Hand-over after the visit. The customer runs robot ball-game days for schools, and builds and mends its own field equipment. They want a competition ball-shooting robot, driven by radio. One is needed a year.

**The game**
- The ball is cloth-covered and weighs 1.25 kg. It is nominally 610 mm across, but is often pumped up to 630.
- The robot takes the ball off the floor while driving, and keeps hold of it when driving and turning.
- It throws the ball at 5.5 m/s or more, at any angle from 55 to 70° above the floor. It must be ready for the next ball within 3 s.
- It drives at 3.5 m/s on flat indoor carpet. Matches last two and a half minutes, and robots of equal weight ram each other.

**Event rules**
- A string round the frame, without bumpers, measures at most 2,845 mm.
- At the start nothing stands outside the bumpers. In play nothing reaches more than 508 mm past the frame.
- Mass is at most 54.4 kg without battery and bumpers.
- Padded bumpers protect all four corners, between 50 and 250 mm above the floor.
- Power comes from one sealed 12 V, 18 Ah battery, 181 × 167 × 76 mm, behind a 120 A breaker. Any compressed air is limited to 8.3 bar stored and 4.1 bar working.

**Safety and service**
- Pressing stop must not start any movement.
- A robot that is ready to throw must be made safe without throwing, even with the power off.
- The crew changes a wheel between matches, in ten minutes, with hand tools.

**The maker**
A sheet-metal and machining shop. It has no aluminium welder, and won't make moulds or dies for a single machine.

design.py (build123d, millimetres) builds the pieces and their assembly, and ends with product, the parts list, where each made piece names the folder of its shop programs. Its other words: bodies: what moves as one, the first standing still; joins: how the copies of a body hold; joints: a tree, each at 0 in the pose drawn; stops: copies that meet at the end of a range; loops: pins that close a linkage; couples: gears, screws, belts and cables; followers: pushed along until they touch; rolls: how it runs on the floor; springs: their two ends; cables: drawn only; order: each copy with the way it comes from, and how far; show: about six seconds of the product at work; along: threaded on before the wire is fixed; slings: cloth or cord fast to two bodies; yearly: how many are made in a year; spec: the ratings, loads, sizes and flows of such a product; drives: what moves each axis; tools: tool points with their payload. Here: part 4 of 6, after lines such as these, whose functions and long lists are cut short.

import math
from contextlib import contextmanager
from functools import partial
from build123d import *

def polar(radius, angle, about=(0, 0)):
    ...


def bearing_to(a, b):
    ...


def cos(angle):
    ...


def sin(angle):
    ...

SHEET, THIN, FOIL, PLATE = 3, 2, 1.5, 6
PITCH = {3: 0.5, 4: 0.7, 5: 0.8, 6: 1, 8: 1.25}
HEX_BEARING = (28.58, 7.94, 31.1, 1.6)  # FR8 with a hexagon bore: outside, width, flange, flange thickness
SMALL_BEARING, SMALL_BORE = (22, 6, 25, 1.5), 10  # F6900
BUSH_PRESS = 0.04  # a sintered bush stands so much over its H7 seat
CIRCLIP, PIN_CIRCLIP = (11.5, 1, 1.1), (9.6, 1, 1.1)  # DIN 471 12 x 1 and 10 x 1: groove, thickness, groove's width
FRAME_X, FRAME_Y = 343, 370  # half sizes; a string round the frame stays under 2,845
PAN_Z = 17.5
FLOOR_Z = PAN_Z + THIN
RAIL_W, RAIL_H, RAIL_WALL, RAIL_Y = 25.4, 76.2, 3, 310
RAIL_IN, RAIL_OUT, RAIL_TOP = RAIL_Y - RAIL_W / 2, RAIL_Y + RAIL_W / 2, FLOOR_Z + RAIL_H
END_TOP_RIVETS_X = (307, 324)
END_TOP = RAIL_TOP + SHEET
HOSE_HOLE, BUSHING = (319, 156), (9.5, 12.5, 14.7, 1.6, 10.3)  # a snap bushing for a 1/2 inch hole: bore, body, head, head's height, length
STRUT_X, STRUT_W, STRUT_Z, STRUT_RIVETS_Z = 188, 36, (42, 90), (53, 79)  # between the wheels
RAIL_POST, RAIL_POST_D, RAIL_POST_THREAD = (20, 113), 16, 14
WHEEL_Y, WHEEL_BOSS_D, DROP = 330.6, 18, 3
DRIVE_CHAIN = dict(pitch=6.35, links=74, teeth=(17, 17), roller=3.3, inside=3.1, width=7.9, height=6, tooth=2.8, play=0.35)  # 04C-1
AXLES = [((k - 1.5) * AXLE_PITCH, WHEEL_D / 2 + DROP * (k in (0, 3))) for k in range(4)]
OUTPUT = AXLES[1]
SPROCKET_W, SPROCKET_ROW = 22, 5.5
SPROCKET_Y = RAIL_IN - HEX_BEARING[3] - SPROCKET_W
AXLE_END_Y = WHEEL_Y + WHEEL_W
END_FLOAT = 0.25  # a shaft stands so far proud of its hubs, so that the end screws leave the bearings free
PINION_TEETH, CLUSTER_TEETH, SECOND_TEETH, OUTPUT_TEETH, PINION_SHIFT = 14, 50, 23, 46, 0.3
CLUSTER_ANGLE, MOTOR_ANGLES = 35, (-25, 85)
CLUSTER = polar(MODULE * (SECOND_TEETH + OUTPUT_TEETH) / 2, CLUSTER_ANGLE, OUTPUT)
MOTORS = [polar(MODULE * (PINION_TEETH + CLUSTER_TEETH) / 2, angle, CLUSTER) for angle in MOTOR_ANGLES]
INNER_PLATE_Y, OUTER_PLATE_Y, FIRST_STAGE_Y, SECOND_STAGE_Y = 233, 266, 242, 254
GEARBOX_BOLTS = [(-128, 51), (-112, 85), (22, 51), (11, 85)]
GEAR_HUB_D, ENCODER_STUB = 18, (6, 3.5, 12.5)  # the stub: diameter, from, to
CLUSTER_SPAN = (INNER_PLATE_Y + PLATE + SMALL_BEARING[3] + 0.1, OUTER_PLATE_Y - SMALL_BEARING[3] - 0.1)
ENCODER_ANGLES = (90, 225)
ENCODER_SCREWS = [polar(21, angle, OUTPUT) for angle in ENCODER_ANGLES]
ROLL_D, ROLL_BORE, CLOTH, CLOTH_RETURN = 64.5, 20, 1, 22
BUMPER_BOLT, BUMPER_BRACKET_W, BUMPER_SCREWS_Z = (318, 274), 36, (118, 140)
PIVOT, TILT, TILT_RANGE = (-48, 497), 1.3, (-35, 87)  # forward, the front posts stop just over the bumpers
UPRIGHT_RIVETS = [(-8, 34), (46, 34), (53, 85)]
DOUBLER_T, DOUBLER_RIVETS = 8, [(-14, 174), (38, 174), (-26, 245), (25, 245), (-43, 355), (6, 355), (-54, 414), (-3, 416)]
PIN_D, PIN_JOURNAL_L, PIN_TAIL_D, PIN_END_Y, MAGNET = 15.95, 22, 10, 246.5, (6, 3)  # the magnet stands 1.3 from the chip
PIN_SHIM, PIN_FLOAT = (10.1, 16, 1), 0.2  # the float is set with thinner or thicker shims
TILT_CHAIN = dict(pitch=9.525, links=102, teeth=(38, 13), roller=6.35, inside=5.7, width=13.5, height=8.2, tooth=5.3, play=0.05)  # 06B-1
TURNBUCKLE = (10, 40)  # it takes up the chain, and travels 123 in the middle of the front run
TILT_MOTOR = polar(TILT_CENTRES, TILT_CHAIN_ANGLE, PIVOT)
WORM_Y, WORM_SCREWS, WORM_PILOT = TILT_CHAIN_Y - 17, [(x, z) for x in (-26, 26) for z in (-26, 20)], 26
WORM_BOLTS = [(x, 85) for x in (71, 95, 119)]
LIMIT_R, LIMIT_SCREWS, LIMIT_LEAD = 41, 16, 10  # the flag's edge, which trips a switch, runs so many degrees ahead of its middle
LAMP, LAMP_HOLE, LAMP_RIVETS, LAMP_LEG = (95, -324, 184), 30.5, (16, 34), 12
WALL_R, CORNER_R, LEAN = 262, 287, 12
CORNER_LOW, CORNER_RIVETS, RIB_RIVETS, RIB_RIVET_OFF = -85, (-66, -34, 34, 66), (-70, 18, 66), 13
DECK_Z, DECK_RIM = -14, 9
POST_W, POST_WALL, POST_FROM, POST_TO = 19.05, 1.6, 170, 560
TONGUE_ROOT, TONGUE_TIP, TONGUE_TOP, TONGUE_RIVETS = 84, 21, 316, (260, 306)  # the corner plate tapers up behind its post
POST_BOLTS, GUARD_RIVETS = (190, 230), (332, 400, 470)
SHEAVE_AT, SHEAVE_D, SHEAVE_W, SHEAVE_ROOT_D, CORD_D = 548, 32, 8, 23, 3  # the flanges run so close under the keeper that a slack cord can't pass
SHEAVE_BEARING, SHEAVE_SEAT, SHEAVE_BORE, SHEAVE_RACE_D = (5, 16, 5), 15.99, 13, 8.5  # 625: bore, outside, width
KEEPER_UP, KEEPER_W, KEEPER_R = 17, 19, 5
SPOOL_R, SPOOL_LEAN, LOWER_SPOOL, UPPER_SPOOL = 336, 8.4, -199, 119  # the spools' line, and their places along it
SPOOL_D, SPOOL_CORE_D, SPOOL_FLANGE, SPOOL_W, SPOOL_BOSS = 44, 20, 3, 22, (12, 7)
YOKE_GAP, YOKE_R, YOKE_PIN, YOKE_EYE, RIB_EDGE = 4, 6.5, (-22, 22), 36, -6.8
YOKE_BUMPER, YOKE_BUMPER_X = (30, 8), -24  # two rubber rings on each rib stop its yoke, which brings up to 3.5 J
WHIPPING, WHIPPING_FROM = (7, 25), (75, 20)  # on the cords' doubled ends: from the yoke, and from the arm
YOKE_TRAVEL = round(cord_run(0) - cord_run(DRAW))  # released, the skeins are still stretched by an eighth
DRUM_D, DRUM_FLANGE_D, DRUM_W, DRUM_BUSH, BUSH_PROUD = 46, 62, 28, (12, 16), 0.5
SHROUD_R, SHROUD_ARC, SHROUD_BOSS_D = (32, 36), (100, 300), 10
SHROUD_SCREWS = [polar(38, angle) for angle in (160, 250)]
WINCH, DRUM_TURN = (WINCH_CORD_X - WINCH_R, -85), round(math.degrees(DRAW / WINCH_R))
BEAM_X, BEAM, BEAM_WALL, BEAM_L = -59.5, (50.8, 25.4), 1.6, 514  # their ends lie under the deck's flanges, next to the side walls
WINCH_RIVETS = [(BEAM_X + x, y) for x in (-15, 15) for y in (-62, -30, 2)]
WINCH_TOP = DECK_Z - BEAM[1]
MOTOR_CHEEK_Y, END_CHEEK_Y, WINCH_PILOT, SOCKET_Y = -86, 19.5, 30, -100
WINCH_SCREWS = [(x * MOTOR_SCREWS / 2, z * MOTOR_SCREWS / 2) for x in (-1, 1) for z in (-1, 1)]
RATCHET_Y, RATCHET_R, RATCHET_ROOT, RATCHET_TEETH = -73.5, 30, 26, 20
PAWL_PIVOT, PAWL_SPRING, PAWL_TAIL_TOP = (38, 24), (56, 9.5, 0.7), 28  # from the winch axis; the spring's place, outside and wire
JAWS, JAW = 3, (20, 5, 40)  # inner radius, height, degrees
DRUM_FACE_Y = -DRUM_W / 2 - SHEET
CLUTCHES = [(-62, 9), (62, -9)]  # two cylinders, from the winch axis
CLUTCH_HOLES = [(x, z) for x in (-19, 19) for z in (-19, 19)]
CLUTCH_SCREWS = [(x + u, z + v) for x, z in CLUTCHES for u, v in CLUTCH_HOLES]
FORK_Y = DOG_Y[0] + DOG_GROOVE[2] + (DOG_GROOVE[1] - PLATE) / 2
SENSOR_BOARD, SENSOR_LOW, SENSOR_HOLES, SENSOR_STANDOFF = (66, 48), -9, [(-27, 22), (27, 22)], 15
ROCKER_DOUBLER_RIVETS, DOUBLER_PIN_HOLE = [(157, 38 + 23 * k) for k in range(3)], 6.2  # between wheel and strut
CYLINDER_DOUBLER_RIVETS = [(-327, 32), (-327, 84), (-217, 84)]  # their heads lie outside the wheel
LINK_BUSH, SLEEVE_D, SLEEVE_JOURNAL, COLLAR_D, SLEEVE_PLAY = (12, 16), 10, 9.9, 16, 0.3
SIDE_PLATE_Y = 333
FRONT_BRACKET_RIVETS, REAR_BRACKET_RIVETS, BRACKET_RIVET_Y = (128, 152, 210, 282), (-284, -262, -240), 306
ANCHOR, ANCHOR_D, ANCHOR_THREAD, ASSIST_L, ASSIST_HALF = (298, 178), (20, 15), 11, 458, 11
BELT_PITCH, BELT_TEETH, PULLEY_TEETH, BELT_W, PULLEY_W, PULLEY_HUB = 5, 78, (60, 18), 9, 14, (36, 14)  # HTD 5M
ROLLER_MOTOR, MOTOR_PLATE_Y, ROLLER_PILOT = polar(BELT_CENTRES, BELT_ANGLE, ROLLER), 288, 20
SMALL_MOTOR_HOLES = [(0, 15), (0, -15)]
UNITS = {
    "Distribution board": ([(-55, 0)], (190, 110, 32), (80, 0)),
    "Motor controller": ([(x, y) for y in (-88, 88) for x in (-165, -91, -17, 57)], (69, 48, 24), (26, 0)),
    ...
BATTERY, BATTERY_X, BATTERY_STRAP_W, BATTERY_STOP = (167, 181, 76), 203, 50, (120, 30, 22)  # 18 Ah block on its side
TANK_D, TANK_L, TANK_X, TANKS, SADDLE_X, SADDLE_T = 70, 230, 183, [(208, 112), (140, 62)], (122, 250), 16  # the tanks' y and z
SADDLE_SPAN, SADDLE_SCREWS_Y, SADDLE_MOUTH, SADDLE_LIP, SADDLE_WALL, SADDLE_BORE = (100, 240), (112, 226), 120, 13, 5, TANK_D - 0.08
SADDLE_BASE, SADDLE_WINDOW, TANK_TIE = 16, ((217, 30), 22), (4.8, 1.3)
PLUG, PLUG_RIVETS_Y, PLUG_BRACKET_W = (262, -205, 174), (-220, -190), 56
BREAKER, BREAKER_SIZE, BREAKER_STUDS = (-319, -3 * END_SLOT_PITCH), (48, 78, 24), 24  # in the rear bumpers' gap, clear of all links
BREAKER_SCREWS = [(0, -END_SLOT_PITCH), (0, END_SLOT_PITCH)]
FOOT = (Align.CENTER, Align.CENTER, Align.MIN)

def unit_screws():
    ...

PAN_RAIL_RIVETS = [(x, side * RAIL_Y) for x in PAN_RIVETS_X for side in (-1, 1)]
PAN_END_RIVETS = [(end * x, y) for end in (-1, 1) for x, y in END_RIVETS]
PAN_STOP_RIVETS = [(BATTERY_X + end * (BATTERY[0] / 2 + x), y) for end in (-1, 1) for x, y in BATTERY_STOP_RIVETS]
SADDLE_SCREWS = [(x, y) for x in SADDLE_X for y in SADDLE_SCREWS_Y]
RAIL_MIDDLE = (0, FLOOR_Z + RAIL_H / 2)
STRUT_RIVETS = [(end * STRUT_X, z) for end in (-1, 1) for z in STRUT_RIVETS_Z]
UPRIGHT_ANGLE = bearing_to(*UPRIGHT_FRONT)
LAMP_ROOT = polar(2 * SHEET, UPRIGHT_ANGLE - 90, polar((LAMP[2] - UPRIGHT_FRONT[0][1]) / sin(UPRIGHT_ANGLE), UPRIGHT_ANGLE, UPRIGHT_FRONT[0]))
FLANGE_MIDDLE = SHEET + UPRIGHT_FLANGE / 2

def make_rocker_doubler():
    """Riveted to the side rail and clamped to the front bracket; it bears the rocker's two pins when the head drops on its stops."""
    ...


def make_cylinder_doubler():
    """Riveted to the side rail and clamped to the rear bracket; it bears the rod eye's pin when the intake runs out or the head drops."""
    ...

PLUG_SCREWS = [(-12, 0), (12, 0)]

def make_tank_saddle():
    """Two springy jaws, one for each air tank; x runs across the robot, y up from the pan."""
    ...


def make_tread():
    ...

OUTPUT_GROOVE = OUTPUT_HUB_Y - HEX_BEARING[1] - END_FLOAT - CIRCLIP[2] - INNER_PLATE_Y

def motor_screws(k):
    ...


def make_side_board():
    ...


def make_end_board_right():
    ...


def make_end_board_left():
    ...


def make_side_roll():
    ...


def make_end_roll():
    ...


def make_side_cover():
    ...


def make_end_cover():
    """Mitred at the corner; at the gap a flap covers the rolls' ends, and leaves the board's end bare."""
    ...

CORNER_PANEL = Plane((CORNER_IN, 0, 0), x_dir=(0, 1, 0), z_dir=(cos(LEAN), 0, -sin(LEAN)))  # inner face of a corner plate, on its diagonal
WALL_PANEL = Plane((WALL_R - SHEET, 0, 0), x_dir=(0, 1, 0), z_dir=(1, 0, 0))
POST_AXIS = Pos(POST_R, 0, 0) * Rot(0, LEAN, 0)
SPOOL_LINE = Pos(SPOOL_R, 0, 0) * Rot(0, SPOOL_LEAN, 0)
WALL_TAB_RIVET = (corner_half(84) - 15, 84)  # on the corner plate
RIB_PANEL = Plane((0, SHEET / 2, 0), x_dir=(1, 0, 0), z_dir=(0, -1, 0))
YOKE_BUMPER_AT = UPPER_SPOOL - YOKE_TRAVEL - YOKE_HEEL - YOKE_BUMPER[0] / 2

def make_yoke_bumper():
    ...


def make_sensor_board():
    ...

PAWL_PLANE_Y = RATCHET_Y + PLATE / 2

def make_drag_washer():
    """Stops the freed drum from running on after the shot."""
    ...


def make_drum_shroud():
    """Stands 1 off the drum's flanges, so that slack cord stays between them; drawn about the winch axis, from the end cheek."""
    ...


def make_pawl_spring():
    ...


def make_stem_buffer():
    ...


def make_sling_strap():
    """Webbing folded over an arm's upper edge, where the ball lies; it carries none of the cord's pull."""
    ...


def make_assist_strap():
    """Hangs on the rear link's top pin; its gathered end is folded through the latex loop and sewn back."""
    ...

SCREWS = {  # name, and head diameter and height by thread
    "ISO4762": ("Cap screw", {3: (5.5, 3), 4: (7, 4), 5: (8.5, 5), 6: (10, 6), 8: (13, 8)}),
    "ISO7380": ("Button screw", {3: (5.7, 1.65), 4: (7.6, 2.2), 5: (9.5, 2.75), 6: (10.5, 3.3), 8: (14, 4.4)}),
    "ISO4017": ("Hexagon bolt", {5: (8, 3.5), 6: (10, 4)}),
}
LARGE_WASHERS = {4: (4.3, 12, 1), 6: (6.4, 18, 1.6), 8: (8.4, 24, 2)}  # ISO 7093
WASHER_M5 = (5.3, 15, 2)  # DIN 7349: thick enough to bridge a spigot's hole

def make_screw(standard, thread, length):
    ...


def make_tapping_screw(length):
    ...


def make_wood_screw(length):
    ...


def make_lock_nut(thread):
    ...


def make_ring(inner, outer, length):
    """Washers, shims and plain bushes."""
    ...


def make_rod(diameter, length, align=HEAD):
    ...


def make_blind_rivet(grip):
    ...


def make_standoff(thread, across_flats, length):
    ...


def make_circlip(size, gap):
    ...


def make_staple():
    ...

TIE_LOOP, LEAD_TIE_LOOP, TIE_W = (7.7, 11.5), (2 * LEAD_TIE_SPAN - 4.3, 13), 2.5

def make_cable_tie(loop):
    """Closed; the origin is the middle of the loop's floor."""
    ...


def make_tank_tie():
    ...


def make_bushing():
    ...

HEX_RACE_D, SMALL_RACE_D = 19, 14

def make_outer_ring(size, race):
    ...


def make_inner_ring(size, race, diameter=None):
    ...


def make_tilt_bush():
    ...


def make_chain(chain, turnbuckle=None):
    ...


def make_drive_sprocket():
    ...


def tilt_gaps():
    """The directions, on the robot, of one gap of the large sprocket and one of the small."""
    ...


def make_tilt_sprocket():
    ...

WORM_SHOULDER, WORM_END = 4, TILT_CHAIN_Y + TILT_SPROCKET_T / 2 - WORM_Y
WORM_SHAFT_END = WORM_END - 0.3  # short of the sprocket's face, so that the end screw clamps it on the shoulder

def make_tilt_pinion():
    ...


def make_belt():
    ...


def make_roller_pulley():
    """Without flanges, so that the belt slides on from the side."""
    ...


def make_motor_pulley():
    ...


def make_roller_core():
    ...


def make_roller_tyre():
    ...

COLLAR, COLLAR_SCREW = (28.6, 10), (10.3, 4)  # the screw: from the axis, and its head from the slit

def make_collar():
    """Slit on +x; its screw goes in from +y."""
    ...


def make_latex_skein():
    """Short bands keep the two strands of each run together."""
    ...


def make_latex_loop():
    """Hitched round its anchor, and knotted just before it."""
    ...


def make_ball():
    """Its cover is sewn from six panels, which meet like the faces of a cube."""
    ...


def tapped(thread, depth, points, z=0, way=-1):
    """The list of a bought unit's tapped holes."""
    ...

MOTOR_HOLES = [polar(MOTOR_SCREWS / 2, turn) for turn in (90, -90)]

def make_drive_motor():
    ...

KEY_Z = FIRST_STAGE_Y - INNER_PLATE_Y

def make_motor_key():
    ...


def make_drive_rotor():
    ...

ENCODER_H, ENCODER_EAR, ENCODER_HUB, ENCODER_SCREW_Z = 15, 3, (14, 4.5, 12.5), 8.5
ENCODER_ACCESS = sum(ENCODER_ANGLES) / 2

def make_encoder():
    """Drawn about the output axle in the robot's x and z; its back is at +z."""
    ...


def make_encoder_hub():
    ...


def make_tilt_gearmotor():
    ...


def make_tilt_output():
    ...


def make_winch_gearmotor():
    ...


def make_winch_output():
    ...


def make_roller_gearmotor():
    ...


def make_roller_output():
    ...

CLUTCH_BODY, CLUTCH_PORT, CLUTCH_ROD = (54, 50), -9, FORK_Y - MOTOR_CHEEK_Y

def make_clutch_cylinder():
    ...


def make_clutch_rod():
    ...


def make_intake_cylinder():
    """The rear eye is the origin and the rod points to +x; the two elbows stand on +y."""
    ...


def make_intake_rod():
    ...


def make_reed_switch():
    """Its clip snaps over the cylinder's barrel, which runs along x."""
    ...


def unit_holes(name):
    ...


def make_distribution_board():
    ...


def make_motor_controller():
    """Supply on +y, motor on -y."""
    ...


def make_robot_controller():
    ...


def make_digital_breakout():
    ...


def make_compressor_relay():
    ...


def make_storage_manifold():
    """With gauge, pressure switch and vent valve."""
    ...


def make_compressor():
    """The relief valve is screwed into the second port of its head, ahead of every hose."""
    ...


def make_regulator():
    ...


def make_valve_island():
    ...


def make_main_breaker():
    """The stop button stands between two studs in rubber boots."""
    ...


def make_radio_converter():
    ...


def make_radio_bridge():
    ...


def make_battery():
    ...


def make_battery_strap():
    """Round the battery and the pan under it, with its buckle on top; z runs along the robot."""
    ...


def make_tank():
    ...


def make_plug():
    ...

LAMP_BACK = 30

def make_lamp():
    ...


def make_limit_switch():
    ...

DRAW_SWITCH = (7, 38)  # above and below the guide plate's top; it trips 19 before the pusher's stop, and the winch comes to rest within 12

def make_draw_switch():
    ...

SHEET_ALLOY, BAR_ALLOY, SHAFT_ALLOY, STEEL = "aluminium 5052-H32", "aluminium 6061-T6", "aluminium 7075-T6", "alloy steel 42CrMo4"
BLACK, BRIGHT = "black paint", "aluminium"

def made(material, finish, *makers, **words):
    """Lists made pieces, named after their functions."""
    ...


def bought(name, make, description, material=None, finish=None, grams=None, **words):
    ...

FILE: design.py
made("PETG", "black plastic", make_tank_saddle, make_drum_shroud)
made("plywood", BLACK, make_side_board, make_end_board_right, make_end_board_left)
made("fabric", "#1f3fae fabric", make_side_cover, make_end_cover)
made("fabric", "#f0481c fabric", make_sling_strap, make_assist_strap)
made("rubber", "black rubber", make_tread, make_stem_buffer, make_yoke_bumper)
made("felt", "grey fabric", make_drag_washer)
made("spring steel", "spring steel", make_pawl_spring)
made("FR4", "green", make_sensor_board)
made(BAR_ALLOY, BLACK, make_rocker_doubler, make_cylinder_doubler)

for name, make in (("Side roll", make_side_roll), ("End roll", make_end_roll)):
    bought(name, make, f"polyethylene foam tube {ROLL_D} x {ROLL_BORE}, cut to length and mitred", "foam", "blue foam")
for name, size, race, diameter, text in (
    ("Hex bearing", HEX_BEARING, HEX_RACE_D, None, "flanged ball bearing FR8ZZ, 12.7 hexagon bore, 28.58 x 7.94"),
    ("Small bearing", SMALL_BEARING, SMALL_RACE_D, SMALL_BORE, "flanged ball bearing F6900ZZ, 10 x 22 x 6")
):
    bought(f"{name} outer", partial(make_outer_ring, size, race), text, "bearing steel 100Cr6", "steel", 6 if diameter else 15)
    bought(f"{name} inner", partial(make_inner_ring, size, race, diameter), text, "bearing steel 100Cr6", "steel", 3 if diameter else 8)
SHEAVE_UNIT = "ball bearing 625ZZ, 5 x 16 x 5"
bought("Sheave bearing outer", partial(make_ring, SHEAVE_RACE_D + 0.1, *SHEAVE_BEARING[1:]), SHEAVE_UNIT, "bearing steel 100Cr6", "steel", 3.5)
bought("Sheave bearing inner", partial(make_ring, SHEAVE_BEARING[0], SHEAVE_RACE_D, SHEAVE_BEARING[2]), SHEAVE_UNIT, "bearing steel 100Cr6", "steel", 1.5)
bought("Tilt bush", make_tilt_bush, "flanged sintered bush 16 x 22 x 16, flange 28 x 3", "sintered bronze", "bronze")
bought("Link bush", partial(make_ring, LINK_BUSH[0], LINK_BUSH[1] + BUSH_PRESS, 25), "sintered bronze bush 12 x 16 x 25", "sintered bronze", "bronze")
bought("Drum bush", partial(make_ring, DRUM_BUSH[0], DRUM_BUSH[1] + BUSH_PRESS, 12), "sintered bronze bush 12 x 16 x 12", "sintered bronze", "bronze")
bought("Drive chain", partial(make_chain, DRIVE_CHAIN), "roller chain 04C-1, simplex, 74 pitches", "steel", "steel", 66)
bought(
    "Tilt chain", partial(make_chain, TILT_CHAIN, TURNBUCKLE), "roller chain 06B-1, simplex, 102 pitches long, closed by an in-line tensioner",
    "steel", "blackened steel", 410
)
bought("Drive sprocket", make_drive_sprocket, "double sprocket 04C, 17 teeth, 12.7 hexagon bore", SHAFT_ALLOY, BRIGHT, 32)
bought("Tilt sprocket", make_tilt_sprocket, "plate sprocket 06B-1, 38 teeth, bore 30, holes on 47.6", "steel C45", "blackened steel", 380)
bought("Tilt pinion", make_tilt_pinion, "sprocket 06B-1, 13 teeth, 12.7 hexagon bore", "steel C45", "blackened steel", 66)
bought("Roller belt", make_belt, "timing belt HTD 5M, 9 wide, endless, 390 long, 78 teeth", "rubber", "black rubber", 14)
bought("Roller pulley", make_roller_pulley, "timing pulley HTD 5M, 60 teeth, without flanges, 12.7 hexagon bore", BAR_ALLOY, BRIGHT, 180)
bought(
    "Motor pulley", make_motor_pulley, "timing pulley HTD 5M, 18 teeth, flanged, 8 bore", BAR_ALLOY, BRIGHT, 23,
    threads=[{"male": False, "d": 4, "pitch": PITCH[4], "from": [4, 0, PULLEY_W / 2], "to": [13.7, 0, PULLEY_W / 2]}]
)
bought("Roller core", make_roller_core, "roller wheel 124 x 20, 40 Shore A, friction 1 or more, 12.7 hexagon bore", "PP", "black plastic", 115)
bought("Roller tyre", make_roller_tyre, "roller wheel 124 x 20, 40 Shore A, friction 1 or more, 12.7 hexagon bore", "TPE", "#e8862a rubber", 65)
bought(
    "Shaft collar", make_collar, "clamping shaft collar, 12.7 hexagon bore", BAR_ALLOY, "black paint", 13,
    threads=[{"male": False, "d": 3, "pitch": PITCH[3], "from": [COLLAR_SCREW[0], -0.6, COLLAR[1] / 2], "to": [COLLAR_SCREW[0], -8, COLLAR[1] / 2]}]
)
bought("Latex skein", make_latex_skein, "latex spring tube 6.4 x 4.8, two loops, each 250 round when slack", "rubber NR", "#c9a52c rubber", 7)
# Folded, the two loops pull with 26 N each, 7 N m on the rear links: less than the intake's weight gives, so it stays in without air.
bought("Latex loop", make_latex_loop, "latex tube loop 9.5 x 4.8, 285 round when slack", "rubber NR", "#d9c068 rubber", 16)
bought("Cord whipping", partial(make_ring, CORD_D, *WHIPPING), "heat-shrink sleeve 12 to 4, glue-lined, 25 long", "PE", "#f0641c plastic", 0.8)
bought("Ball", make_ball, "game ball, inflatable, cloth cover", "fabric", "#2a48c0 fabric", 1250, prop=True)

LARGE_MOTOR = "brushed DC motor 12 V 337 W, 5310 rpm, 2.42 N m at stall"
bought("Drive motor", make_drive_motor, LARGE_MOTOR, "steel", "black paint", 900, threads=tapped(5, 10, MOTOR_HOLES))
bought("Drive rotor", make_drive_rotor, LARGE_MOTOR, "steel", "steel", 370)
bought("Motor key", make_motor_key, "machine key 2 x 2 x 10", "steel C45", "steel")
bought("Drive encoder", make_encoder, "optical encoder kit 5 V, 360 counts, quadrature, 6 bore", "PC", "black plastic", 14)
bought(
    "Encoder hub", make_encoder_hub, "optical encoder kit 5 V, 360 counts, quadrature, 6 bore", BAR_ALLOY, BRIGHT, 2,
    threads=[
        {"male": False, "d": 3, "pitch": PITCH[3], "from": [ENCODER_STUB[0] / 2, 0, ENCODER_SCREW_Z], "to": [ENCODER_HUB[0] / 2, 0, ENCODER_SCREW_Z]}
    ]
)
WORM_UNIT = "worm gear motor 12 V 337 W, 100 : 1, self-locking, 17 N m, 12.7 hexagon output"
bought("Tilt gearmotor", make_tilt_gearmotor, WORM_UNIT, "aluminium and steel", "dark grey paint", 2350, threads=tapped(5, 12, WORM_SCREWS))
bought("Tilt gearmotor output", make_tilt_output, WORM_UNIT, "steel", "steel", 250, threads=tapped(6, 17, [(0, 0)], WORM_SHAFT_END))
WINCH_UNIT = "planetary gear motor 12 V 337 W, 24 : 1, 221 rpm, 12.7 hexagon socket"
bought("Winch gearmotor", make_winch_gearmotor, WINCH_UNIT, "steel", "grey steel", 2000, threads=tapped(5, 8, WINCH_SCREWS))
bought("Winch gearmotor output", make_winch_output, WINCH_UNIT, "steel", "steel", 110)
ROLLER_UNIT = "planetary gear motor 12 V 254 W, 5 : 1, 3860 rpm, 8 shaft with flat"
bought("Roller gearmotor", make_roller_gearmotor, ROLLER_UNIT, "steel", "zinc steel", 380, threads=tapped(4, 8, SMALL_MOTOR_HOLES))
bought("Roller gearmotor output", make_roller_output, ROLLER_UNIT, "steel", "steel", 26)
CLUTCH_UNIT = "compact air cylinder 40 x 12.7, single-acting, spring extended, inside thread M6, pulls 440 N at 4.1 bar"
bought("Clutch cylinder", make_clutch_cylinder, CLUTCH_UNIT, BAR_ALLOY, BRIGHT, 310, threads=tapped(5, 10, CLUTCH_HOLES))
bought("Clutch rod", make_clutch_rod, CLUTCH_UNIT, "stainless steel 304", "stainless steel", 70, threads=tapped(6, 14, [(0, 0)], CLUTCH_ROD))
RAM_UNIT = "round air cylinder 20 x 115, rear eye and rod eye, flow controls, pushes 129 N and pulls 108 N at 4.1 bar"
bought("Intake cylinder", make_intake_cylinder, RAM_UNIT, "stainless steel 304 and aluminium", "stainless steel", 185)
bought("Intake rod", make_intake_rod, RAM_UNIT, "stainless steel 304", "chrome", 100)

for name, make, text, finish, grams in (
    (
        "Distribution board", make_distribution_board,
        "power distribution unit 12 V 120 A, with 20 to 40 A branch breakers and 24 V and 12 V regulated outputs", "dark grey plastic", 730
    ),
    ("Motor controller", make_motor_controller, "PWM motor controller 12 V 60 A, 100 A peak, brake mode", "black plastic", 90),
    (
        "Robot controller", make_robot_controller, "modular real-time robot controller 24 V 20 W, with analogue, digital and solenoid modules",
        "grey paint", 1050
    ),
    ("Digital breakout", make_digital_breakout, "digital breakout unit 12 V, PWM, relay, lamp and input ports", "blue plastic", 120),
    ("Compressor relay", make_compressor_relay, "relay module 12 V 20 A with breaker", "blue plastic", 55),
    ("Storage manifold", make_storage_manifold, "air manifold with gauge, 6.8 bar pressure switch and vent valve", "brass", 350),
    ("Compressor", make_compressor, "air compressor 12 V 120 W, 8.3 bar, on rubber mounts, with 7.5 bar relief valve on its head, full flow at 8.25", BRIGHT, 1120),
    ("Regulator", make_regulator, "relieving pressure regulator with gauge, set to 4.1 bar", "black plastic", 220),
    (
        "Valve island", make_valve_island,
        "solenoid valves 24 V 1 W on a manifold: a 5/3 with two coils, closed centre and bleed screws, and a 3/2, normally closed, with spring return", BRIGHT, 350
    ),
    ("Radio converter", make_radio_converter, "DC converter 12 V to 5 V 25 W", "black plastic", 60),
    ("Radio bridge", make_radio_bridge, "wireless bridge 5 V 10 W", "black plastic", 330),
):
    bought(name, make, text, None, finish, grams, threads=tapped(4, 8, unit_holes(name), 0, 1))
bought(
    "Main breaker", make_main_breaker, "main circuit breaker and isolator switch 120 A, with stop button", None, "black plastic", 150,
    threads=tapped(4, 8, BREAKER_SCREWS, 0, 1)
)
bought("Battery", make_battery, "sealed lead-acid battery 12 V 18 Ah, 181 x 76 x 167", None, "dark grey plastic", 5900)
bought("Battery strap", make_battery_strap, "webbing strap 50 wide with cam buckle", "fabric", "black fabric", 70)
bought("Air tank", make_tank, "plastic air tank 0.57 litre, 8.6 bar, push-in ports", "PP", "black plastic", 290)
bought(
    "Battery plug", make_plug, "battery connector pair 50 A, 120 A peak, two-pole, keyed", "PC", "#b3201c plastic", 90,
    threads=tapped(4, 10, PLUG_SCREWS, 0, 1)
)
bought(
    "Status lamp", make_lamp, "signal lamp 30 mm, LED, 12 V 1 W, amber", "PC", "#ff9a1a plastic", 60,
    threads=[{"male": True, "d": 30, "pitch": 1.5, "from": [0, 0, 0], "to": [0, 0, -12]}]
)
bought(
    "Lamp nut", partial(make_ring, 30, 36, 5), "ring nut M30 x 1.5", "PA6", "black plastic",
    threads=[{"male": False, "d": 30, "pitch": 1.5, "from": [0, 0, 0], "to": [0, 0, 5]}]
)
bought(
    "Limit switch", make_limit_switch, "inductive proximity switch, block, 12 V, 4 mm", "PBT", "yellow plastic", 20,
    threads=tapped(4, 8, [(0, LIMIT_SCREWS / 2), (0, -LIMIT_SCREWS / 2)], 0, 1)
)
bought(
    "Draw switch", make_draw_switch, "photoelectric proximity switch M8, 12 V, 20 mm", "brass", "nickel", 14,
    threads=[{"male": True, "d": 8, "pitch": 1, "from": [0, 0, -DRAW_SWITCH[1]], "to": [0, 0, DRAW_SWITCH[0]]}]
)
bought("Reed switch", make_reed_switch, "cylinder reed switch 5 to 30 V, with snap clip for a 20 mm bore", "PA6", "black plastic", 12)
bought("Switch nut", partial(make_standoff, 8, 13, 4), "ISO4035 M8x1")
bought("Sensor magnet", partial(make_rod, *MAGNET, FOOT), "neodymium disc magnet 6 x 3, N35, magnetised across its diameter", None, "nickel", 0.6)
bought(
    "Board standoff", partial(make_standoff, 3, 5.5, SENSOR_STANDOFF), "threaded pillar M3, 15 long, tapped through", "brass", "brass",
    threads=tapped(3, SENSOR_STANDOFF, [(0, 0)], 0, 1)
)
STANDOFF_L = SIDE_PLATE_Y - THIN - MOTOR_PLATE_Y - SHEET
bought(
    "Motor standoff", partial(make_standoff, 4, 7, STANDOFF_L), "threaded pillar M4, 40 long, tapped through", BAR_ALLOY, BRIGHT,
    threads=tapped(4, STANDOFF_L, [(0, 0)], 0, 1)
)
bought("Spool stud", partial(make_rod, 6, 40), "ROD M6x40")
bought("Shim", partial(make_ring, 5.2, 10, (YOKE_GAP - SHEET) / 2), "shim washer DIN988 5 x 10 x 0.5", "steel", "steel")
bought("Pivot shim", partial(make_ring, *PIN_SHIM), "shim ring 10 x 16 x 1, steel, DIN 988", "steel", "steel")
bought(
    "Circlip", partial(make_circlip, CIRCLIP, 3.3), "shaft circlip DIN 471 12 x 1, groove 11.5 x 1.1", "spring steel", "blackened steel", 0.5,
    flexible=True
)
bought(
    "Pivot circlip", partial(make_circlip, PIN_CIRCLIP, 2.4), "shaft circlip DIN 471 10 x 1, groove 9.6 x 1.1", "spring steel", "blackened steel",
    0.4, flexible=True
)
bought("Washer M5", partial(make_ring, *WASHER_M5), "heavy washer DIN 7349 M5, 15 x 2, zinc steel", "steel", "zinc steel")
bought("Set screw M3x3", partial(make_rod, 3, 3), "ISO4026 M3x3")
bought("Set screw M4x8", partial(make_rod, 4, 8), "ISO4026 M4x8")
bought("Staple", make_staple, "staple 53/8, crown 11.4 x leg 8, fine wire", "zinc steel", "zinc steel", 0.09)
for name, loop in (("Cable tie", TIE_LOOP), ("Lead tie", LEAD_TIE_LOOP)):
    bought(name, partial(make_cable_tie, loop), "cable tie 2.5 x 100, nylon, 80 N", "pa66", "white plastic", 0.3, flexible=True)
bought("Tank tie", make_tank_tie, "cable tie 4.8 x 300, nylon, 220 N", "pa66", "black plastic", 1.7, flexible=True)
bought(
    "Hose bushing", make_bushing, "nylon snap bushing for a 12.7 mm hole, 9.5 mm bore, panel to 3.2 mm", "pa66", "black plastic", 0.5, flexible=True
)
bought("Board screw", partial(make_wood_screw, 40), "WOOD 4x40")
bought("Trim screw", partial(make_tapping_screw, 16), "TAPPING 4.2x16")
bought("Guide screw", partial(make_tapping_screw, 19), "TAPPING 4.2x19")
for name in ("Saddle screw", "Shroud screw"):
    bought(name, partial(make_tapping_screw, 13), "TAPPING 4.2x13")
TONGUE_GRIP = 2 * SHEET + POST_WALL
bought(
    "Post rivet", partial(make_blind_rivet, TONGUE_GRIP), "steel blind rivet 4.8 x 12, dome, zinc steel, grip 6 to 8", "steel", "zinc steel", 2.4,
    set=True
)
for name, grip, finish in (
    ("Doubler rivet", DOUBLER_T + SHEET, "blackened steel"), ("Guide rivet", PLATE + THIN + BEAM_WALL, "zinc steel"),
    ("Rail rivet", PLATE + RAIL_WALL, "blackened steel")
):
    bought(name, partial(make_blind_rivet, grip), f"steel blind rivet 4.8 x 16, dome, {finish}, grip 8 to 11", "steel", finish, 2.9, set=True)


def screw(standard, thread, length):
    """Without a lock nut, a screw has a nylon locking patch"""
    return bought(
        f"{SCREWS[standard][0]} M{thread}x{length}", partial(make_screw, standard, thread, length), f"{standard} M{thread}x{length}",
        finish="zinc steel"
    )


def lock_nut(thread):
    return bought(f"Lock nut M{thread}", partial(make_lock_nut, thread), f"ISO10511 M{thread}")


def washer(thread):
    _, outer, thickness = LARGE_WASHERS[thread]
    return bought(
        f"Large washer M{thread}", partial(make_ring, *LARGE_WASHERS[thread]),
        f"large or penny washer ISO7093 M{thread}, {outer} x {thickness}, zinc steel", "steel", "zinc steel"
    )


def blind_rivet(grip):
    length = next(length for length, most in ((8, 4), (10, 6), (12, 8), (16, 11)) if grip <= most)
    return bought(
        f"Rivet for {grip:g} mm", partial(make_blind_rivet, grip), f"dome head blind rivet ISO 15977, 4.8 x {length}, set in {grip:g} mm",
        "aluminium AlMg3.5", BRIGHT, 1.2, set=True
    )


# ---------------------------------------------------------------- placing: each copy is given its body and its step of the order

PLACES, BODIES, JOINS, ORDER = {}, {"frame": []}, [], []
BENCH = [ORDER]
SIDES = {-1: "right", 1: "left"}
UP, DOWN, OVER = (0, 0, 1), (0, 0, -1), Rot(180, 0, 0)
BUTTON, CAP = "ISO7380", "ISO4762"


def xyz(vector):
    return [round(value, 3) + 0 for value in Vector(vector)]


def heading(place, way=UP):
    return xyz((place * Pos(*way)).position - place.position)


def spot(place, x=0, y=0, z=0):
    return xyz((place * Pos(x, y, z)).position)


def place_copy(name, body, place):
    PLACES.setdefault(name, []).append(place)
    copy = f"{name}-{len(PLACES[name])}"
    BODIES.setdefault(body, []).append(copy)
    return copy


def step(copies, way, travel, in_place=None, then=None):
    moves = {"path": [xyz(Vector(way) * travel), *map(xyz, then)]} if then else {"from": list(way), "travel": round(travel, 1)}
    BENCH[-1].append({"put": copies, **({"in_place": in_place} if in_place else moves)})


def fit(name, body, *places, come=UP, travel=30, in_place=None, then=None):
    """Puts a copy at each place; it comes along its own direction 'come', and before that by the moves 'then'. Gives the copies' names."""
    copies = [place_copy(name, body, place) for place in places]
    ways = [tuple(heading(place, come)) for place in places]
    for way in dict.fromkeys(ways):
        step([copy for copy, its_way in zip(copies, ways) if its_way == way], way, travel, in_place, then)
    return copies if len(places) > 1 else copies[0]


def fit_unit(*parts, come=UP, travel=30):
    """Puts the parts (name, body, place) of one bought unit in one step."""
    copies = [place_copy(*part) for part in parts]
    step(copies, heading(parts[0][2], come), travel)
    return copies


@contextmanager
def bench(name, **way):
    """What is put inside is built aside, and then fitted as one."""
    BENCH.append([])
    yield
    ORDER.append({"group": name, "steps": BENCH.pop()})
    BENCH[-1].append({"put": [f"@{name}"], **way})


def join(a, b, kind):
    JOINS.append([a, b, kind])


def rivet(body, grip, *places):
    return fit(blind_rivet(round(grip, 1)), body, *places, travel=grip + 6)


def screw_in(body, size, *places, then=None):
    return fit(screw(*size), body, *places, travel=size[2] + 2, then=then)


def nut_on(body, size, grip, *places, then=None):
    fit(lock_nut(size[1]), body, *[place * Pos(0, 0, -grip) * OVER for place in places], travel=size[2] - grip + 1, then=then)


def bolt(body, size, grip, *places, then=None):
    screw_in(body, size, *places)
    nut_on(body, size, grip, *places, then=then)


def end_screw(body, size, place):
    """A screw and a large washer in a shaft's end."""
    disc = fit(washer(size[1]), body, place, travel=4)
    screw_in(body, size, place * Pos(0, 0, LARGE_WASHERS[size[1]][2]))
    return disc


def circlip(name, body, groove):
    """Spread with pliers, and let into the groove that begins at the given place."""
    fit(name, body, groove * Pos(0, 0, (CIRCLIP[2] - CIRCLIP[1]) / 2), in_place="opened")


def bearing(kind, outer_body, inner_body, seat, place):
    outer, inner = fit_unit((f"{kind} bearing outer", outer_body, place), (f"{kind} bearing inner", inner_body, place), travel=8)
    join(outer, seat, "press")
    return inner


def axial(side, y, point=(0, 0), turn=0, way=1):
    """So far to one side, with z pointing outward (or inward, if way is -1) and x at an angle in the robot's x and z."""
    return Plane((point[0], side * y, point[1]), x_dir=(cos(turn), 0, sin(turn)), z_dir=(0, side * way, 0)).location


def upright(side, y, point=(0, 0), turn=0):
    """For pieces that are drawn in the robot's x and z."""
    return axial(side, y, point, turn, -side)


def flat(side, y, thickness, point=(0, 0), turn=0):
    """The same for a flat plate whose inner face is at y."""
    return upright(side, y + thickness * (side > 0), point, turn)


def standing(side, y, x=0):
    """For pieces that are drawn with y up from the floor and z outward."""
    return axial(side, y, (x, 0), 90 + 90 * side)


def on_face(place, z, *points):
    return [place * Pos(x, y, z) for x, y in points]


# ---------------------------------------------------------------- assembly of the base

UPRIGHT_OUT = RAIL_OUT + SHEET
DOUBLER_OUT = UPRIGHT_OUT + DOUBLER_T
WORM_BOLT, WORM_BOLT_SEATS = (BUTTON, 5, 55), [axial(-1, RAIL_OUT, point) for point in WORM_BOLTS]


def through_spacers(size, *seats):
    """Long bolts from outside the rail, each with a washer."""
    fit("Washer M5", "frame", *seats, travel=4)
    screw_in("frame", size, *[seat * Pos(0, 0, WASHER_M5[2]) for seat in seats])


def close_spacers(size, grip, *seats, then=None):
    """Their washers and nuts."""
    fit("Washer M5", "frame", *[seat * Pos(0, 0, -grip) * OVER for seat in seats], travel=size[2] - grip, then=then)
    nut_on("frame", size, grip + 2 * WASHER_M5[2], *[seat * Pos(0, 0, WASHER_M5[2]) for seat in seats], then=then)


def under_pan(*points):
    return [Pos(x, y, PAN_Z) * OVER for x, y in points]


def build_frame():
    fit("Floor pan", "frame", Pos(0, 0, PAN_Z))
    for side, hand in SIDES.items():
        fit(f"Side rail {hand}", "frame", Pos(0, side * RAIL_Y, RAIL_MIDDLE[1]))
    rivet("frame", THIN + RAIL_WALL, *under_pan(*PAN_RAIL_RIVETS))
    members = fit(
        "End member", "frame", *[Plane((end * (FRAME_X - SHEET), 0, 0), x_dir=(0, end, 0), z_dir=(end, 0, 0)).location for end in (-1, 1)], travel=50
    )
    rivet("frame", THIN + SHEET, *under_pan(*PAN_END_RIVETS))
    rivet("frame", SHEET + RAIL_WALL, *[Pos(end * x, side * RAIL_Y, END_TOP) for end in (-1, 1) for side in SIDES for x in END_TOP_RIVETS_X])
    for side, hand in SIDES.items():
        for end in ("Front", "Rear"):
            fit(f"{end} bracket {hand}", "frame", upright(side, RAIL_OUT - SHEET), come=(0, 1, 0))
        rivet("frame", SHEET + RAIL_WALL, *[Pos(x, side * BRACKET_RIVET_Y, END_TOP) for x in (*FRONT_BRACKET_RIVETS, *REAR_BRACKET_RIVETS)])
        fit(f"Upright {hand}", "frame", upright(side, RAIL_OUT), come=(0, 0, -side))
        rivet("frame", SHEET + RAIL_WALL, *[axial(side, UPRIGHT_OUT, point) for point in UPRIGHT_RIVETS])
        fit("Upright doubler", "frame", flat(side, UPRIGHT_OUT, DOUBLER_T), come=(0, 0, -side))
        fit("Doubler rivet", "frame", *[axial(side, DOUBLER_OUT, point) for point in DOUBLER_RIVETS], travel=18)
        fit("Rail post", "frame", axial(side, DOUBLER_OUT, RAIL_POST))
        screw_in("frame", (BUTTON, 6, 20), axial(side, RAIL_OUT, RAIL_POST, way=-1), then=[(0, -side * 20, 0), (0, 0, 450)])
        fit("Rocker doubler", "frame", flat(side, RAIL_OUT, DOUBLER_T), come=(0, 0, -side))
        fit("Doubler rivet", "frame", *[axial(side, RAIL_OUT + DOUBLER_T, point) for point in ROCKER_DOUBLER_RIVETS], travel=18)
        fit("Cylinder doubler", "frame", flat(side, RAIL_OUT, PLATE), come=(0, 0, -side))
        fit("Rail rivet", "frame", *[axial(side, RAIL_OUT + PLATE, point) for point in CYLINDER_DOUBLER_RIVETS], travel=18)
        fit("Rail strut", "frame", *[standing(side, RAIL_OUT, end * STRUT_X) for end in (-1, 1)])
        rivet("frame", SHEET + RAIL_WALL, *[axial(side, UPRIGHT_OUT, point) for point in STRUT_RIVETS])
        fit("Loop anchor", "frame", axial(side, RAIL_OUT, ANCHOR))
        screw_in("frame", (CAP, 6, 12), axial(side, RAIL_OUT - SHEET, ANCHOR, way=-1))
    join(fit("Hose bushing", "frame", Pos(*HOSE_HOLE, END_TOP), travel=12), members[1], "snap")
    fit("Battery stop", "frame", *[Pos(BATTERY_X + end * BATTERY[0] / 2, 0, FLOOR_Z) * Rot(0, 0, 90 - 90 * end) for end in (-1, 1)])
    rivet("frame", 2 * THIN, *under_pan(*PAN_STOP_RIVETS))


def mesh(turn, centre, teeth, other_centre, other_teeth):
    """The turn of a gear that meshes with a given one."""
    line = bearing_to(centre, other_centre)
    return line + 180 - (turn - line) * teeth / other_teeth + 180 / other_teeth


AXLE_TURNS = (90, 270, 90, 270)
CLUSTER_TURN = mesh(AXLE_TURNS[1], OUTPUT, OUTPUT_TEETH, CLUSTER, SECOND_TEETH)
DRIVE = {}  # the copies that joints and couples name, by side

def build_drive(side):
    hand, named = SIDES[side], DRIVE.setdefault(side, {})
    wheels, rail, cluster = [f"{hand} wheel {k + 1}" for k in range(4)], f"Side rail {hand}-1", f"{hand} cluster"
    for body, axle, turn in zip(wheels, AXLES, AXLE_TURNS):
        bearing("Hex", "frame", body, rail, axial(side, RAIL_OUT, axle, turn))
        bearing("Hex", "frame", body, rail, axial(side, RAIL_IN, axle, turn, -1))
        if axle == OUTPUT:
            fit("Output axle", body, axial(side, INNER_PLATE_Y, axle, turn), travel=110)
        else:
            fit("Axle", body, axial(side, SPROCKET_Y - END_FLOAT, axle, turn), travel=60)
        named.setdefault("sprockets", []).append(
            fit("Drive sprocket", body, axial(side, SPROCKET_Y, axle, turn), come=DOWN, travel=80 if axle == OUTPUT else 45)
        )
        if axle != OUTPUT:
            end_screw(body, (BUTTON, 6, 12), axial(side, SPROCKET_Y - END_FLOAT, axle, turn, -1))
    for first, second, row in ((0, 1, -1), (2, 1, 1), (2, 3, -1)):
        place = axial(
            side, SPROCKET_Y + SPROCKET_W / 2 + row * SPROCKET_ROW, AXLES[first], bearing_to(AXLES[first], AXLES[second]), side * (first - second)
        )
        named.setdefault("chains", []).append(fit("Drive chain", "frame", place, in_place="opened"))

    bolts = [(("ISO4017", 5, 110), RAIL_OUT, GEARBOX_BOLTS[:2]), ((CAP, 5, 120), DOUBLER_OUT, GEARBOX_BOLTS[2:])]  # low heads behind the wheel
    for size, y, points in bolts:
        through_spacers(size, *[axial(side, y, point) for point in points])
    fit("Rail spacer", "frame", *[axial(side, RAIL_OUT - RAIL_WALL, point, way=-1) for point in GEARBOX_BOLTS], travel=110)
    plate = fit("Gearbox plate", "frame", flat(side, OUTER_PLATE_Y, PLATE, OUTPUT), come=(0, 0, side), travel=65)
    bearing("Small", "frame", cluster, plate, axial(side, OUTER_PLATE_Y, CLUSTER, way=-1))
    named["output gear"] = fit("Output gear", wheels[1], axial(side, SECOND_STAGE_Y, OUTPUT, AXLE_TURNS[1]), come=DOWN, travel=55)
    fit("Cluster shaft", cluster, axial(side, CLUSTER_SPAN[0], CLUSTER, CLUSTER_TURN), come=DOWN, travel=50)
    named["second pinion"] = fit("Second pinion", cluster, axial(side, SECOND_STAGE_Y, CLUSTER, CLUSTER_TURN), come=DOWN, travel=45)
    named["cluster gear"] = fit("Cluster gear", cluster, axial(side, FIRST_STAGE_Y, CLUSTER, CLUSTER_TURN), come=DOWN, travel=35)
    fit("Plate spacer", "frame", *[axial(side, OUTER_PLATE_Y, point, way=-1) for point in GEARBOX_BOLTS], travel=60)
    with bench(f"{hand} motor plate", **{"from": [0, -side, 0], "travel": 50}):
        plate = fit("Gearbox plate", "frame", flat(side, INNER_PLATE_Y, PLATE, OUTPUT))
        bearing("Hex", "frame", wheels[1], plate, axial(side, INNER_PLATE_Y + PLATE, OUTPUT, AXLE_TURNS[1]))
        bearing("Small", "frame", cluster, plate, axial(side, INNER_PLATE_Y + PLATE, CLUSTER))
        for k, (point, angle) in enumerate(zip(MOTORS, MOTOR_ANGLES)):
            rotor, place = f"{hand} rotor {k + 1}", axial(side, INNER_PLATE_Y, point, mesh(CLUSTER_TURN, CLUSTER, CLUSTER_TEETH, point, PINION_TEETH))
            motor = fit_unit(("Drive motor", "frame", axial(side, INNER_PLATE_Y, point, angle)), ("Drive rotor", rotor, place), come=DOWN, travel=36)
            screw_in("frame", (BUTTON, 5, 14), *[axial(side, INNER_PLATE_Y + PLATE, hole) for hole in motor_screws(k)])
            fit("Motor key", rotor, place, come=(1, 0, 0), travel=4)
            pinion = fit("Motor pinion", rotor, place * Pos(0, 0, KEY_Z), travel=26)
            join(pinion, motor[1], "glue")  # retaining compound; the key carries the torque
            named.setdefault("motors", []).append((*motor, pinion))
    for size, y, points in bolts:
        close_spacers(size, y - INNER_PLATE_Y, *[axial(side, y, point) for point in points])
    circlip("Circlip", wheels[1], axial(side, INNER_PLATE_Y + OUTPUT_GROOVE, OUTPUT))
    place = upright(side, INNER_PLATE_Y, OUTPUT) if side > 0 else axial(side, INNER_PLATE_Y, OUTPUT, sum(ENCODER_ANGLES), -1)
    hub = place * Rot(0, 0, ENCODER_ACCESS)
    fit_unit(("Drive encoder", "frame", place), ("Encoder hub", wheels[1], hub), travel=14)
    fit("Set screw M3x3", wheels[1], hub * Pos(ENCODER_STUB[0] / 2 + 3, 0, ENCODER_SCREW_Z) * Rot(0, 90, 0), travel=15)
    screw_in("frame", (CAP, 3, 8), *[axial(side, INNER_PLATE_Y - ENCODER_EAR, point, way=-1) for point in ENCODER_SCREWS], then=[(0, -side * 130, 0)])


def fit_wheels(side):
    named = DRIVE[side]
    for k, (axle, turn) in enumerate(zip(AXLES, AXLE_TURNS)):
        body = f"{SIDES[side]} wheel {k + 1}"
        with bench(body, **{"from": [0, side, 0], "travel": 34}):
            wheel = fit("Drive wheel", body, axial(side, WHEEL_Y, axle, turn))
            tread = fit("Tread", body, axial(side, WHEEL_Y, axle, 90), in_place="wound")
        join(tread, wheel, "glue")
        named.setdefault("treads", []).append(tread)
        end_screw(body, (BUTTON, 6, 12), axial(side, AXLE_END_Y + END_FLOAT, axle, turn))


def unit_place(name, k=0):
    x, y = UNITS[name][0][k]
    return Pos(x, y, FLOOR_Z) * Rot(0, 0, 180 * (name == "Motor controller" and y > 0))


BREAKER_SEAT = Pos(*BREAKER, END_TOP + THIN)


def build_electrics():
    for name, (places, _, _) in UNITS.items():
        fit(name, "frame", *[unit_place(name, k) for k in range(len(places))], travel=100)
    screw_in("frame", (BUTTON, 4, 8), *under_pan(*unit_screws()))
    saddles = fit(
        "Tank saddle", "frame", *[Plane((x - SADDLE_T / 2, 0, FLOOR_Z), x_dir=(0, 1, 0), z_dir=(1, 0, 0)).location for x in SADDLE_X], come=(0, 1, 0)
    )
    fit("Saddle screw", "frame", *under_pan(*SADDLE_SCREWS), travel=14)
    for y, z in TANKS:
        place = Plane((TANK_X, y, z), x_dir=(0, *polar(1, SADDLE_MOUTH)), z_dir=(1, 0, 0)).location
        tank = fit("Air tank", "frame", place, come=(1, 0, 0), travel=60)
        for saddle, x, turn in zip(saddles, SADDLE_X, (OVER, Pos())):
            join(tank, saddle, "snap")
            beside = place * Pos(0, 0, x - TANK_X) * turn * Pos(0, 0, -(SADDLE_T + TANK_TIE[0]) / 2)
            join(fit("Tank tie", "frame", beside, in_place="tied"), tank, "tie")  # stops the tank endways
    fit("Battery", "frame", Pos(BATTERY_X, 0, FLOOR_Z), travel=100)
    join(
        fit("Battery strap", "frame", Plane((BATTERY_X, 0, FLOOR_Z), x_dir=(0, 1, 0), z_dir=(1, 0, 0)).location, in_place="threaded"), "Battery-1",
        "tie"
    )
    with bench("plug", **{"from": UP, "travel": 30}):
        fit("Plug bracket", "frame", Pos(*PLUG))
        fit("Battery plug", "frame", Pos(*PLUG))
        screw_in("frame", (BUTTON, 4, 8), *[place * OVER for place in on_face(Pos(*PLUG), -THIN, *PLUG_SCREWS)])
    with bench("breaker", **{"from": UP, "travel": 30}):
        fit("Breaker plate", "frame", BREAKER_SEAT * Pos(0, 0, -THIN))
        fit("Main breaker", "frame", BREAKER_SEAT)
        screw_in("frame", (BUTTON, 4, 8), *[place * OVER for place in on_face(BREAKER_SEAT, -THIN, *BREAKER_SCREWS)])
    rivet("frame", THIN + SHEET, *[Pos(end * BUMPER_BOLT[0], y, END_TOP + THIN) for end in (-1, 1) for y in PLUG_RIVETS_Y])


def fit_lamp():
    fit("Lamp bracket", "frame", Pos(*LAMP), come=(1, 0, 0))
    feet = [polar(THIN, UPRIGHT_ANGLE - 90, polar(-down, UPRIGHT_ANGLE, LAMP_ROOT)) for down in LAMP_RIVETS]
    rivet(
        "frame", THIN + SHEET,
        *[Plane((x, FLANGE_MIDDLE - RAIL_OUT, z), z_dir=(sin(UPRIGHT_ANGLE), 0, -cos(UPRIGHT_ANGLE))).location for x, z in feet]
    )
    fit("Status lamp", "frame", Pos(*LAMP), travel=LAMP_BACK + 2)
    fit("Lamp nut", "frame", Pos(*LAMP) * Pos(0, 0, -THIN) * OVER, travel=LAMP_BACK)


def build_tilt_drive():
    place = upright(-1, WORM_Y, TILT_MOTOR)
    turned_place = upright(-1, WORM_Y, TILT_MOTOR, tilt_gaps()[1])
    through_spacers(WORM_BOLT, *WORM_BOLT_SEATS)
    fit("Tilt spacer", "frame", *[axial(-1, RAIL_OUT - RAIL_WALL, point, way=-1) for point in WORM_BOLTS], travel=60)
    with bench("tilt drive", path=[[0, 22, 0], [0, 0, 140]]):
        fit("Tilt motor bracket", "frame", place)
        fit_unit(("Tilt gearmotor", "frame", place), ("Tilt gearmotor output", "tilt pinion", turned_place), come=DOWN, travel=24)
        screw_in("frame", (BUTTON, 5, 16), *on_face(place, PLATE, *WORM_SCREWS))
        fit("Tilt pinion", "tilt pinion", turned_place, travel=18)
        end_screw("tilt pinion", (BUTTON, 6, 16), turned_place * Pos(0, 0, WORM_END))
    close_spacers(WORM_BOLT, RAIL_OUT - WORM_Y, *WORM_BOLT_SEATS, then=[(0, 0, -10), (0, 75, 0)])


# ---------------------------------------------------------------- assembly of the cradle

CRADLE = Pos(PIVOT[0], 0, PIVOT[1]) * Rot(0, TILT, 0)
WALLS = [CRADLE * Rot(0, 0, 90 * k) * WALL_PANEL.location for k in range(4)]  # front, left, rear, right
CORNERS = [CRADLE * Rot(0, 0, 45 + 90 * k) for k in range(4)]
SENSOR = WALLS[1] * Pos(0, 0, -SENSOR_STANDOFF - 1.6)
ACROSS = Plane.XZ.location  # z along -y, for pins through a rib, post or yoke


def winch_place(y, point=(0, 0), turn=0, way=1):
    """At the cradle's y and a point from the winch axis; z points to +y, or to -y if way is -1."""
    return CRADLE * axial(1, y, (WINCH[0] + point[0], WINCH[1] + point[1]), turn, way)


def build_winch():
    below = heading(CRADLE, (0, 0, -70))
    bracket = fit("Winch bracket", "cradle", CRADLE * Pos(WINCH[0], 0, WINCH[1]), come=DOWN)
    rivet("cradle", SHEET + BEAM_WALL, *[CRADLE * Pos(x, y, WINCH_TOP - SHEET) * OVER for x, y in WINCH_RIVETS])
    bolt("cradle", (CAP, 4, 10), SHEET, CRADLE * Pos(WINCH[0] + PAWL_SPRING[0], PAWL_PLANE_Y, WINCH_TOP - SHEET) * OVER)
    inner = bearing("Small", "cradle", "winch shaft", bracket, winch_place(END_CHEEK_Y, way=-1))
    join(fit("Drag washer", "cradle", winch_place(END_CHEEK_Y, way=-1), travel=6), bracket, "glue")
    with bench("drum", path=[heading(CRADLE, (0, -2, 0)), below]):
        drum = fit("Drum", "drum", winch_place(0, turn=-JAW[2] - 0.2))
        for way in (-1, 1):
            join(fit("Drum bush", "drum", winch_place(way * (BUSH_PROUD - DRUM_FACE_Y), way=-way), come=DOWN, travel=18), drum, "press")
    with bench("dog", path=[heading(CRADLE, (0, -JAW[1] - 1, 0)), below]):
        fit("Dog hub", "winch shaft", winch_place(0))
        fit("Dog", "dog", winch_place(0), travel=40)
    fit("Ratchet", "winch shaft", winch_place(RATCHET_Y + PLATE, way=-1), come=(0, -1, 0), travel=64)
    fit("Ratchet spacer", "winch shaft", winch_place(RATCHET_Y, way=-1), come=(0, -1, 0), travel=64)
    join(fit("Winch shaft", "winch shaft", winch_place(0), come=DOWN, travel=115), inner, "press")
    fit("Drum shroud", "cradle", winch_place(END_CHEEK_Y, way=-1), come=(*polar(1, sum(SHROUD_ARC) / 2), 0), travel=60)
    fit("Shroud screw", "cradle", *[winch_place(END_CHEEK_Y + SHEET, point) for point in SHROUD_SCREWS], travel=15)
    fit_unit(
        ("Winch gearmotor", "cradle", winch_place(MOTOR_CHEEK_Y)), ("Winch gearmotor output", "winch shaft", winch_place(MOTOR_CHEEK_Y)), come=DOWN,
        travel=20
    )
    for point in WINCH_SCREWS:
        screw_in("cradle", (BUTTON, 5, 10), winch_place(MOTOR_CHEEK_Y + SHEET, point), then=[heading(CRADLE, (3 * point[0], 0, 0))])
    for point, turn in zip(CLUTCHES, (0, 180)):
        place = winch_place(MOTOR_CHEEK_Y, point, turn)
        fit_unit(("Clutch cylinder", "cradle", place), ("Clutch rod", "fork", place), come=DOWN, travel=42)
    screw_in("cradle", (BUTTON, 5, 12), *[winch_place(MOTOR_CHEEK_Y + SHEET, point) for point in CLUTCH_SCREWS])
    with bench("pawl", path=[heading(CRADLE, (6, 0, 0)), heading(CRADLE, (0, 37, 0)), below]):
        fit("Pawl sleeve", "cradle", winch_place(MOTOR_CHEEK_Y + SHEET, PAWL_PIVOT))
        fit("Pawl", "pawl", winch_place(RATCHET_Y + PLATE, way=-1), come=DOWN, travel=8)
    head, size, end = winch_place(MOTOR_CHEEK_Y, PAWL_PIVOT, way=-1), (CAP, 4, 30), RATCHET_Y + PLATE + SLEEVE_PLAY / 2
    screw_in("cradle", size, head)
    fit(washer(4), "cradle", winch_place(end, PAWL_PIVOT), travel=12)
    nut_on("cradle", size, end + LARGE_WASHERS[4][2] - MOTOR_CHEEK_Y, head)
    fit("Pawl spring", "cradle", PAWL_SEAT, come=(1, 0, 0), travel=14)
    fit("Shift fork", "fork", winch_place(FORK_Y, turn=bearing_to(*CLUTCHES)), come=(0, 1, 0), travel=50)
    screw_in("fork", (CAP, 6, 16), *[winch_place(FORK_Y + PLATE, point) for point in CLUTCHES])


PAWL_SEAT = CRADLE * Pos(WINCH[0] + PAWL_SPRING[0], PAWL_PLANE_Y, WINCH[1] + PAWL_TAIL_TOP)


def yoke_place(k, along):
    """In the rib's plane at a spool's axis: x outward, y up the spools' line."""
    return CORNERS[k] * SPOOL_LINE * Pos(0, 0, along) * ACROSS


def build_yoke(k, body, along, shims):
    place, half = yoke_place(k, along), YOKE_GAP / 2
    fit("Yoke shoe", body, place * Pos(0, 0, -half), come=(1, 0, 0))
    if shims:
        fit("Shim", body, *[place * Pos(*YOKE_PIN) * turn * Pos(0, 0, SHEET / 2) for turn in (Pos(), OVER)], travel=4)
    else:
        fit("Yoke sleeve", body, place * Pos(*YOKE_PIN, -half), travel=6)
    cheek = fit("Yoke cheek", body, place * Pos(0, 0, half), travel=6)
    fit("Yoke cheek", body, place * Pos(0, 0, -half - SHEET), come=DOWN, travel=6)
    bolt(body, (BUTTON, 5, 18), 2 * (half + SHEET), place * Pos(*YOKE_PIN, half + SHEET))
    fit("Spool stud", body, place * Pos(0, 0, 20), travel=28)
    fit("Spool", body, *[place * turn * Pos(0, 0, half + SHEET) for turn in (Pos(), OVER)], travel=18)
    return cheek


YOKE_STOPS = []


def build_corner(k):
    corner = CORNERS[k]
    panel, post = corner * CORNER_PANEL.location, corner * POST_AXIS
    fit("Corner plate", "cradle", panel)
    rivet("cradle", SHEET + THIN, *on_face(panel, SHEET, *[(x, 0) for x in CORNER_RIVETS]))
    rivet("cradle", 2 * SHEET, *on_face(panel, SHEET, *[(side * WALL_TAB_RIVET[0], WALL_TAB_RIVET[1]) for side in (-1, 1)]))
    fit("Rib", "cradle", corner * RIB_PANEL.location, come=(cos(LEAN), -sin(LEAN), 0), travel=40)
    rivet("cradle", 2 * SHEET, *on_face(panel, 2 * SHEET, *[(RIB_RIVET_OFF, v) for v in RIB_RIVETS]))
    fit("Post packer", "cradle", *[post * Pos(0, 0, sum(POST_BOLTS) / 2) * ACROSS * turn * Pos(0, 0, SHEET / 2) for turn in (Pos(), OVER)], travel=10)
    fit("Post", "cradle", post * Pos(0, 0, POST_FROM), travel=85)
    bolt("cradle", (BUTTON, 4, 25), POST_W, *[post * Pos(0, 0, z) * ACROSS * Pos(0, 0, POST_W / 2) for z in POST_BOLTS])
    pin = post * Pos(0, 0, SHEAVE_AT) * ACROSS
    tongue = post * Plane.YZ.offset(-POST_W / 2 - SHEET).location
    fit("Post shim", "cradle", tongue, come=(1, 0, 0), travel=26)
    fit("Post rivet", "cradle", *[place * OVER for place in on_face(tongue, -SHEET, *[(0, z) for z in TONGUE_RIVETS])], travel=14)
    with bench(f"sheave {k + 1}", **{"from": heading(post), "travel": 30}):
        sheave, middle = fit("Sheave", f"sheave {k + 1}", pin * Pos(0, 0, -SHEAVE_W / 2)), SHEAVE_BEARING[2] / 2
        bearing("Sheave", f"sheave {k + 1}", "cradle", sheave, pin * Pos(0, 0, -middle))
        fit("Sheave sleeve", "cradle", *[pin * turn * Pos(0, 0, middle) for turn in (Pos(), OVER)], travel=4)
    fit("Cord keeper", "cradle", post * Pos(0, 0, SHEAVE_AT + KEEPER_UP))
    bolt("cradle", (BUTTON, 5, 30), POST_W + 2 * FOIL, pin * Pos(0, 0, POST_W / 2 + FOIL))
    build_yoke(k, "cradle", LOWER_SPOOL, shims=True)
    cheek = build_yoke(k, f"yoke {k + 1}", UPPER_SPOOL, shims=False)
    faces = [yoke_place(k, YOKE_BUMPER_AT) * Pos(YOKE_BUMPER_X, 0) * turn * Pos(0, 0, SHEET / 2) for turn in (Pos(), OVER)]
    bumpers, outer = fit("Yoke bumper", "cradle", *faces, travel=4), YOKE_BUMPER[1] + LARGE_WASHERS[4][2]
    fit(washer(4), "cradle", *[face * Pos(0, 0, YOKE_BUMPER[1]) for face in faces], travel=4)
    bolt("cradle", (BUTTON, 4, 30), SHEET + 2 * outer, faces[0] * Pos(0, 0, outer))
    YOKE_STOPS.append({"joint": f"yoke {k + 1}", "at": YOKE_TRAVEL, "between": [cheek, bumpers[0]]})


SKEINS = []
GUIDE_PLATE_TOP = DECK_Z + THIN + PLATE
SKEIN_OFF = YOKE_GAP / 2 + SHEET + SPOOL_BOSS[1] + SPOOL_W / 2
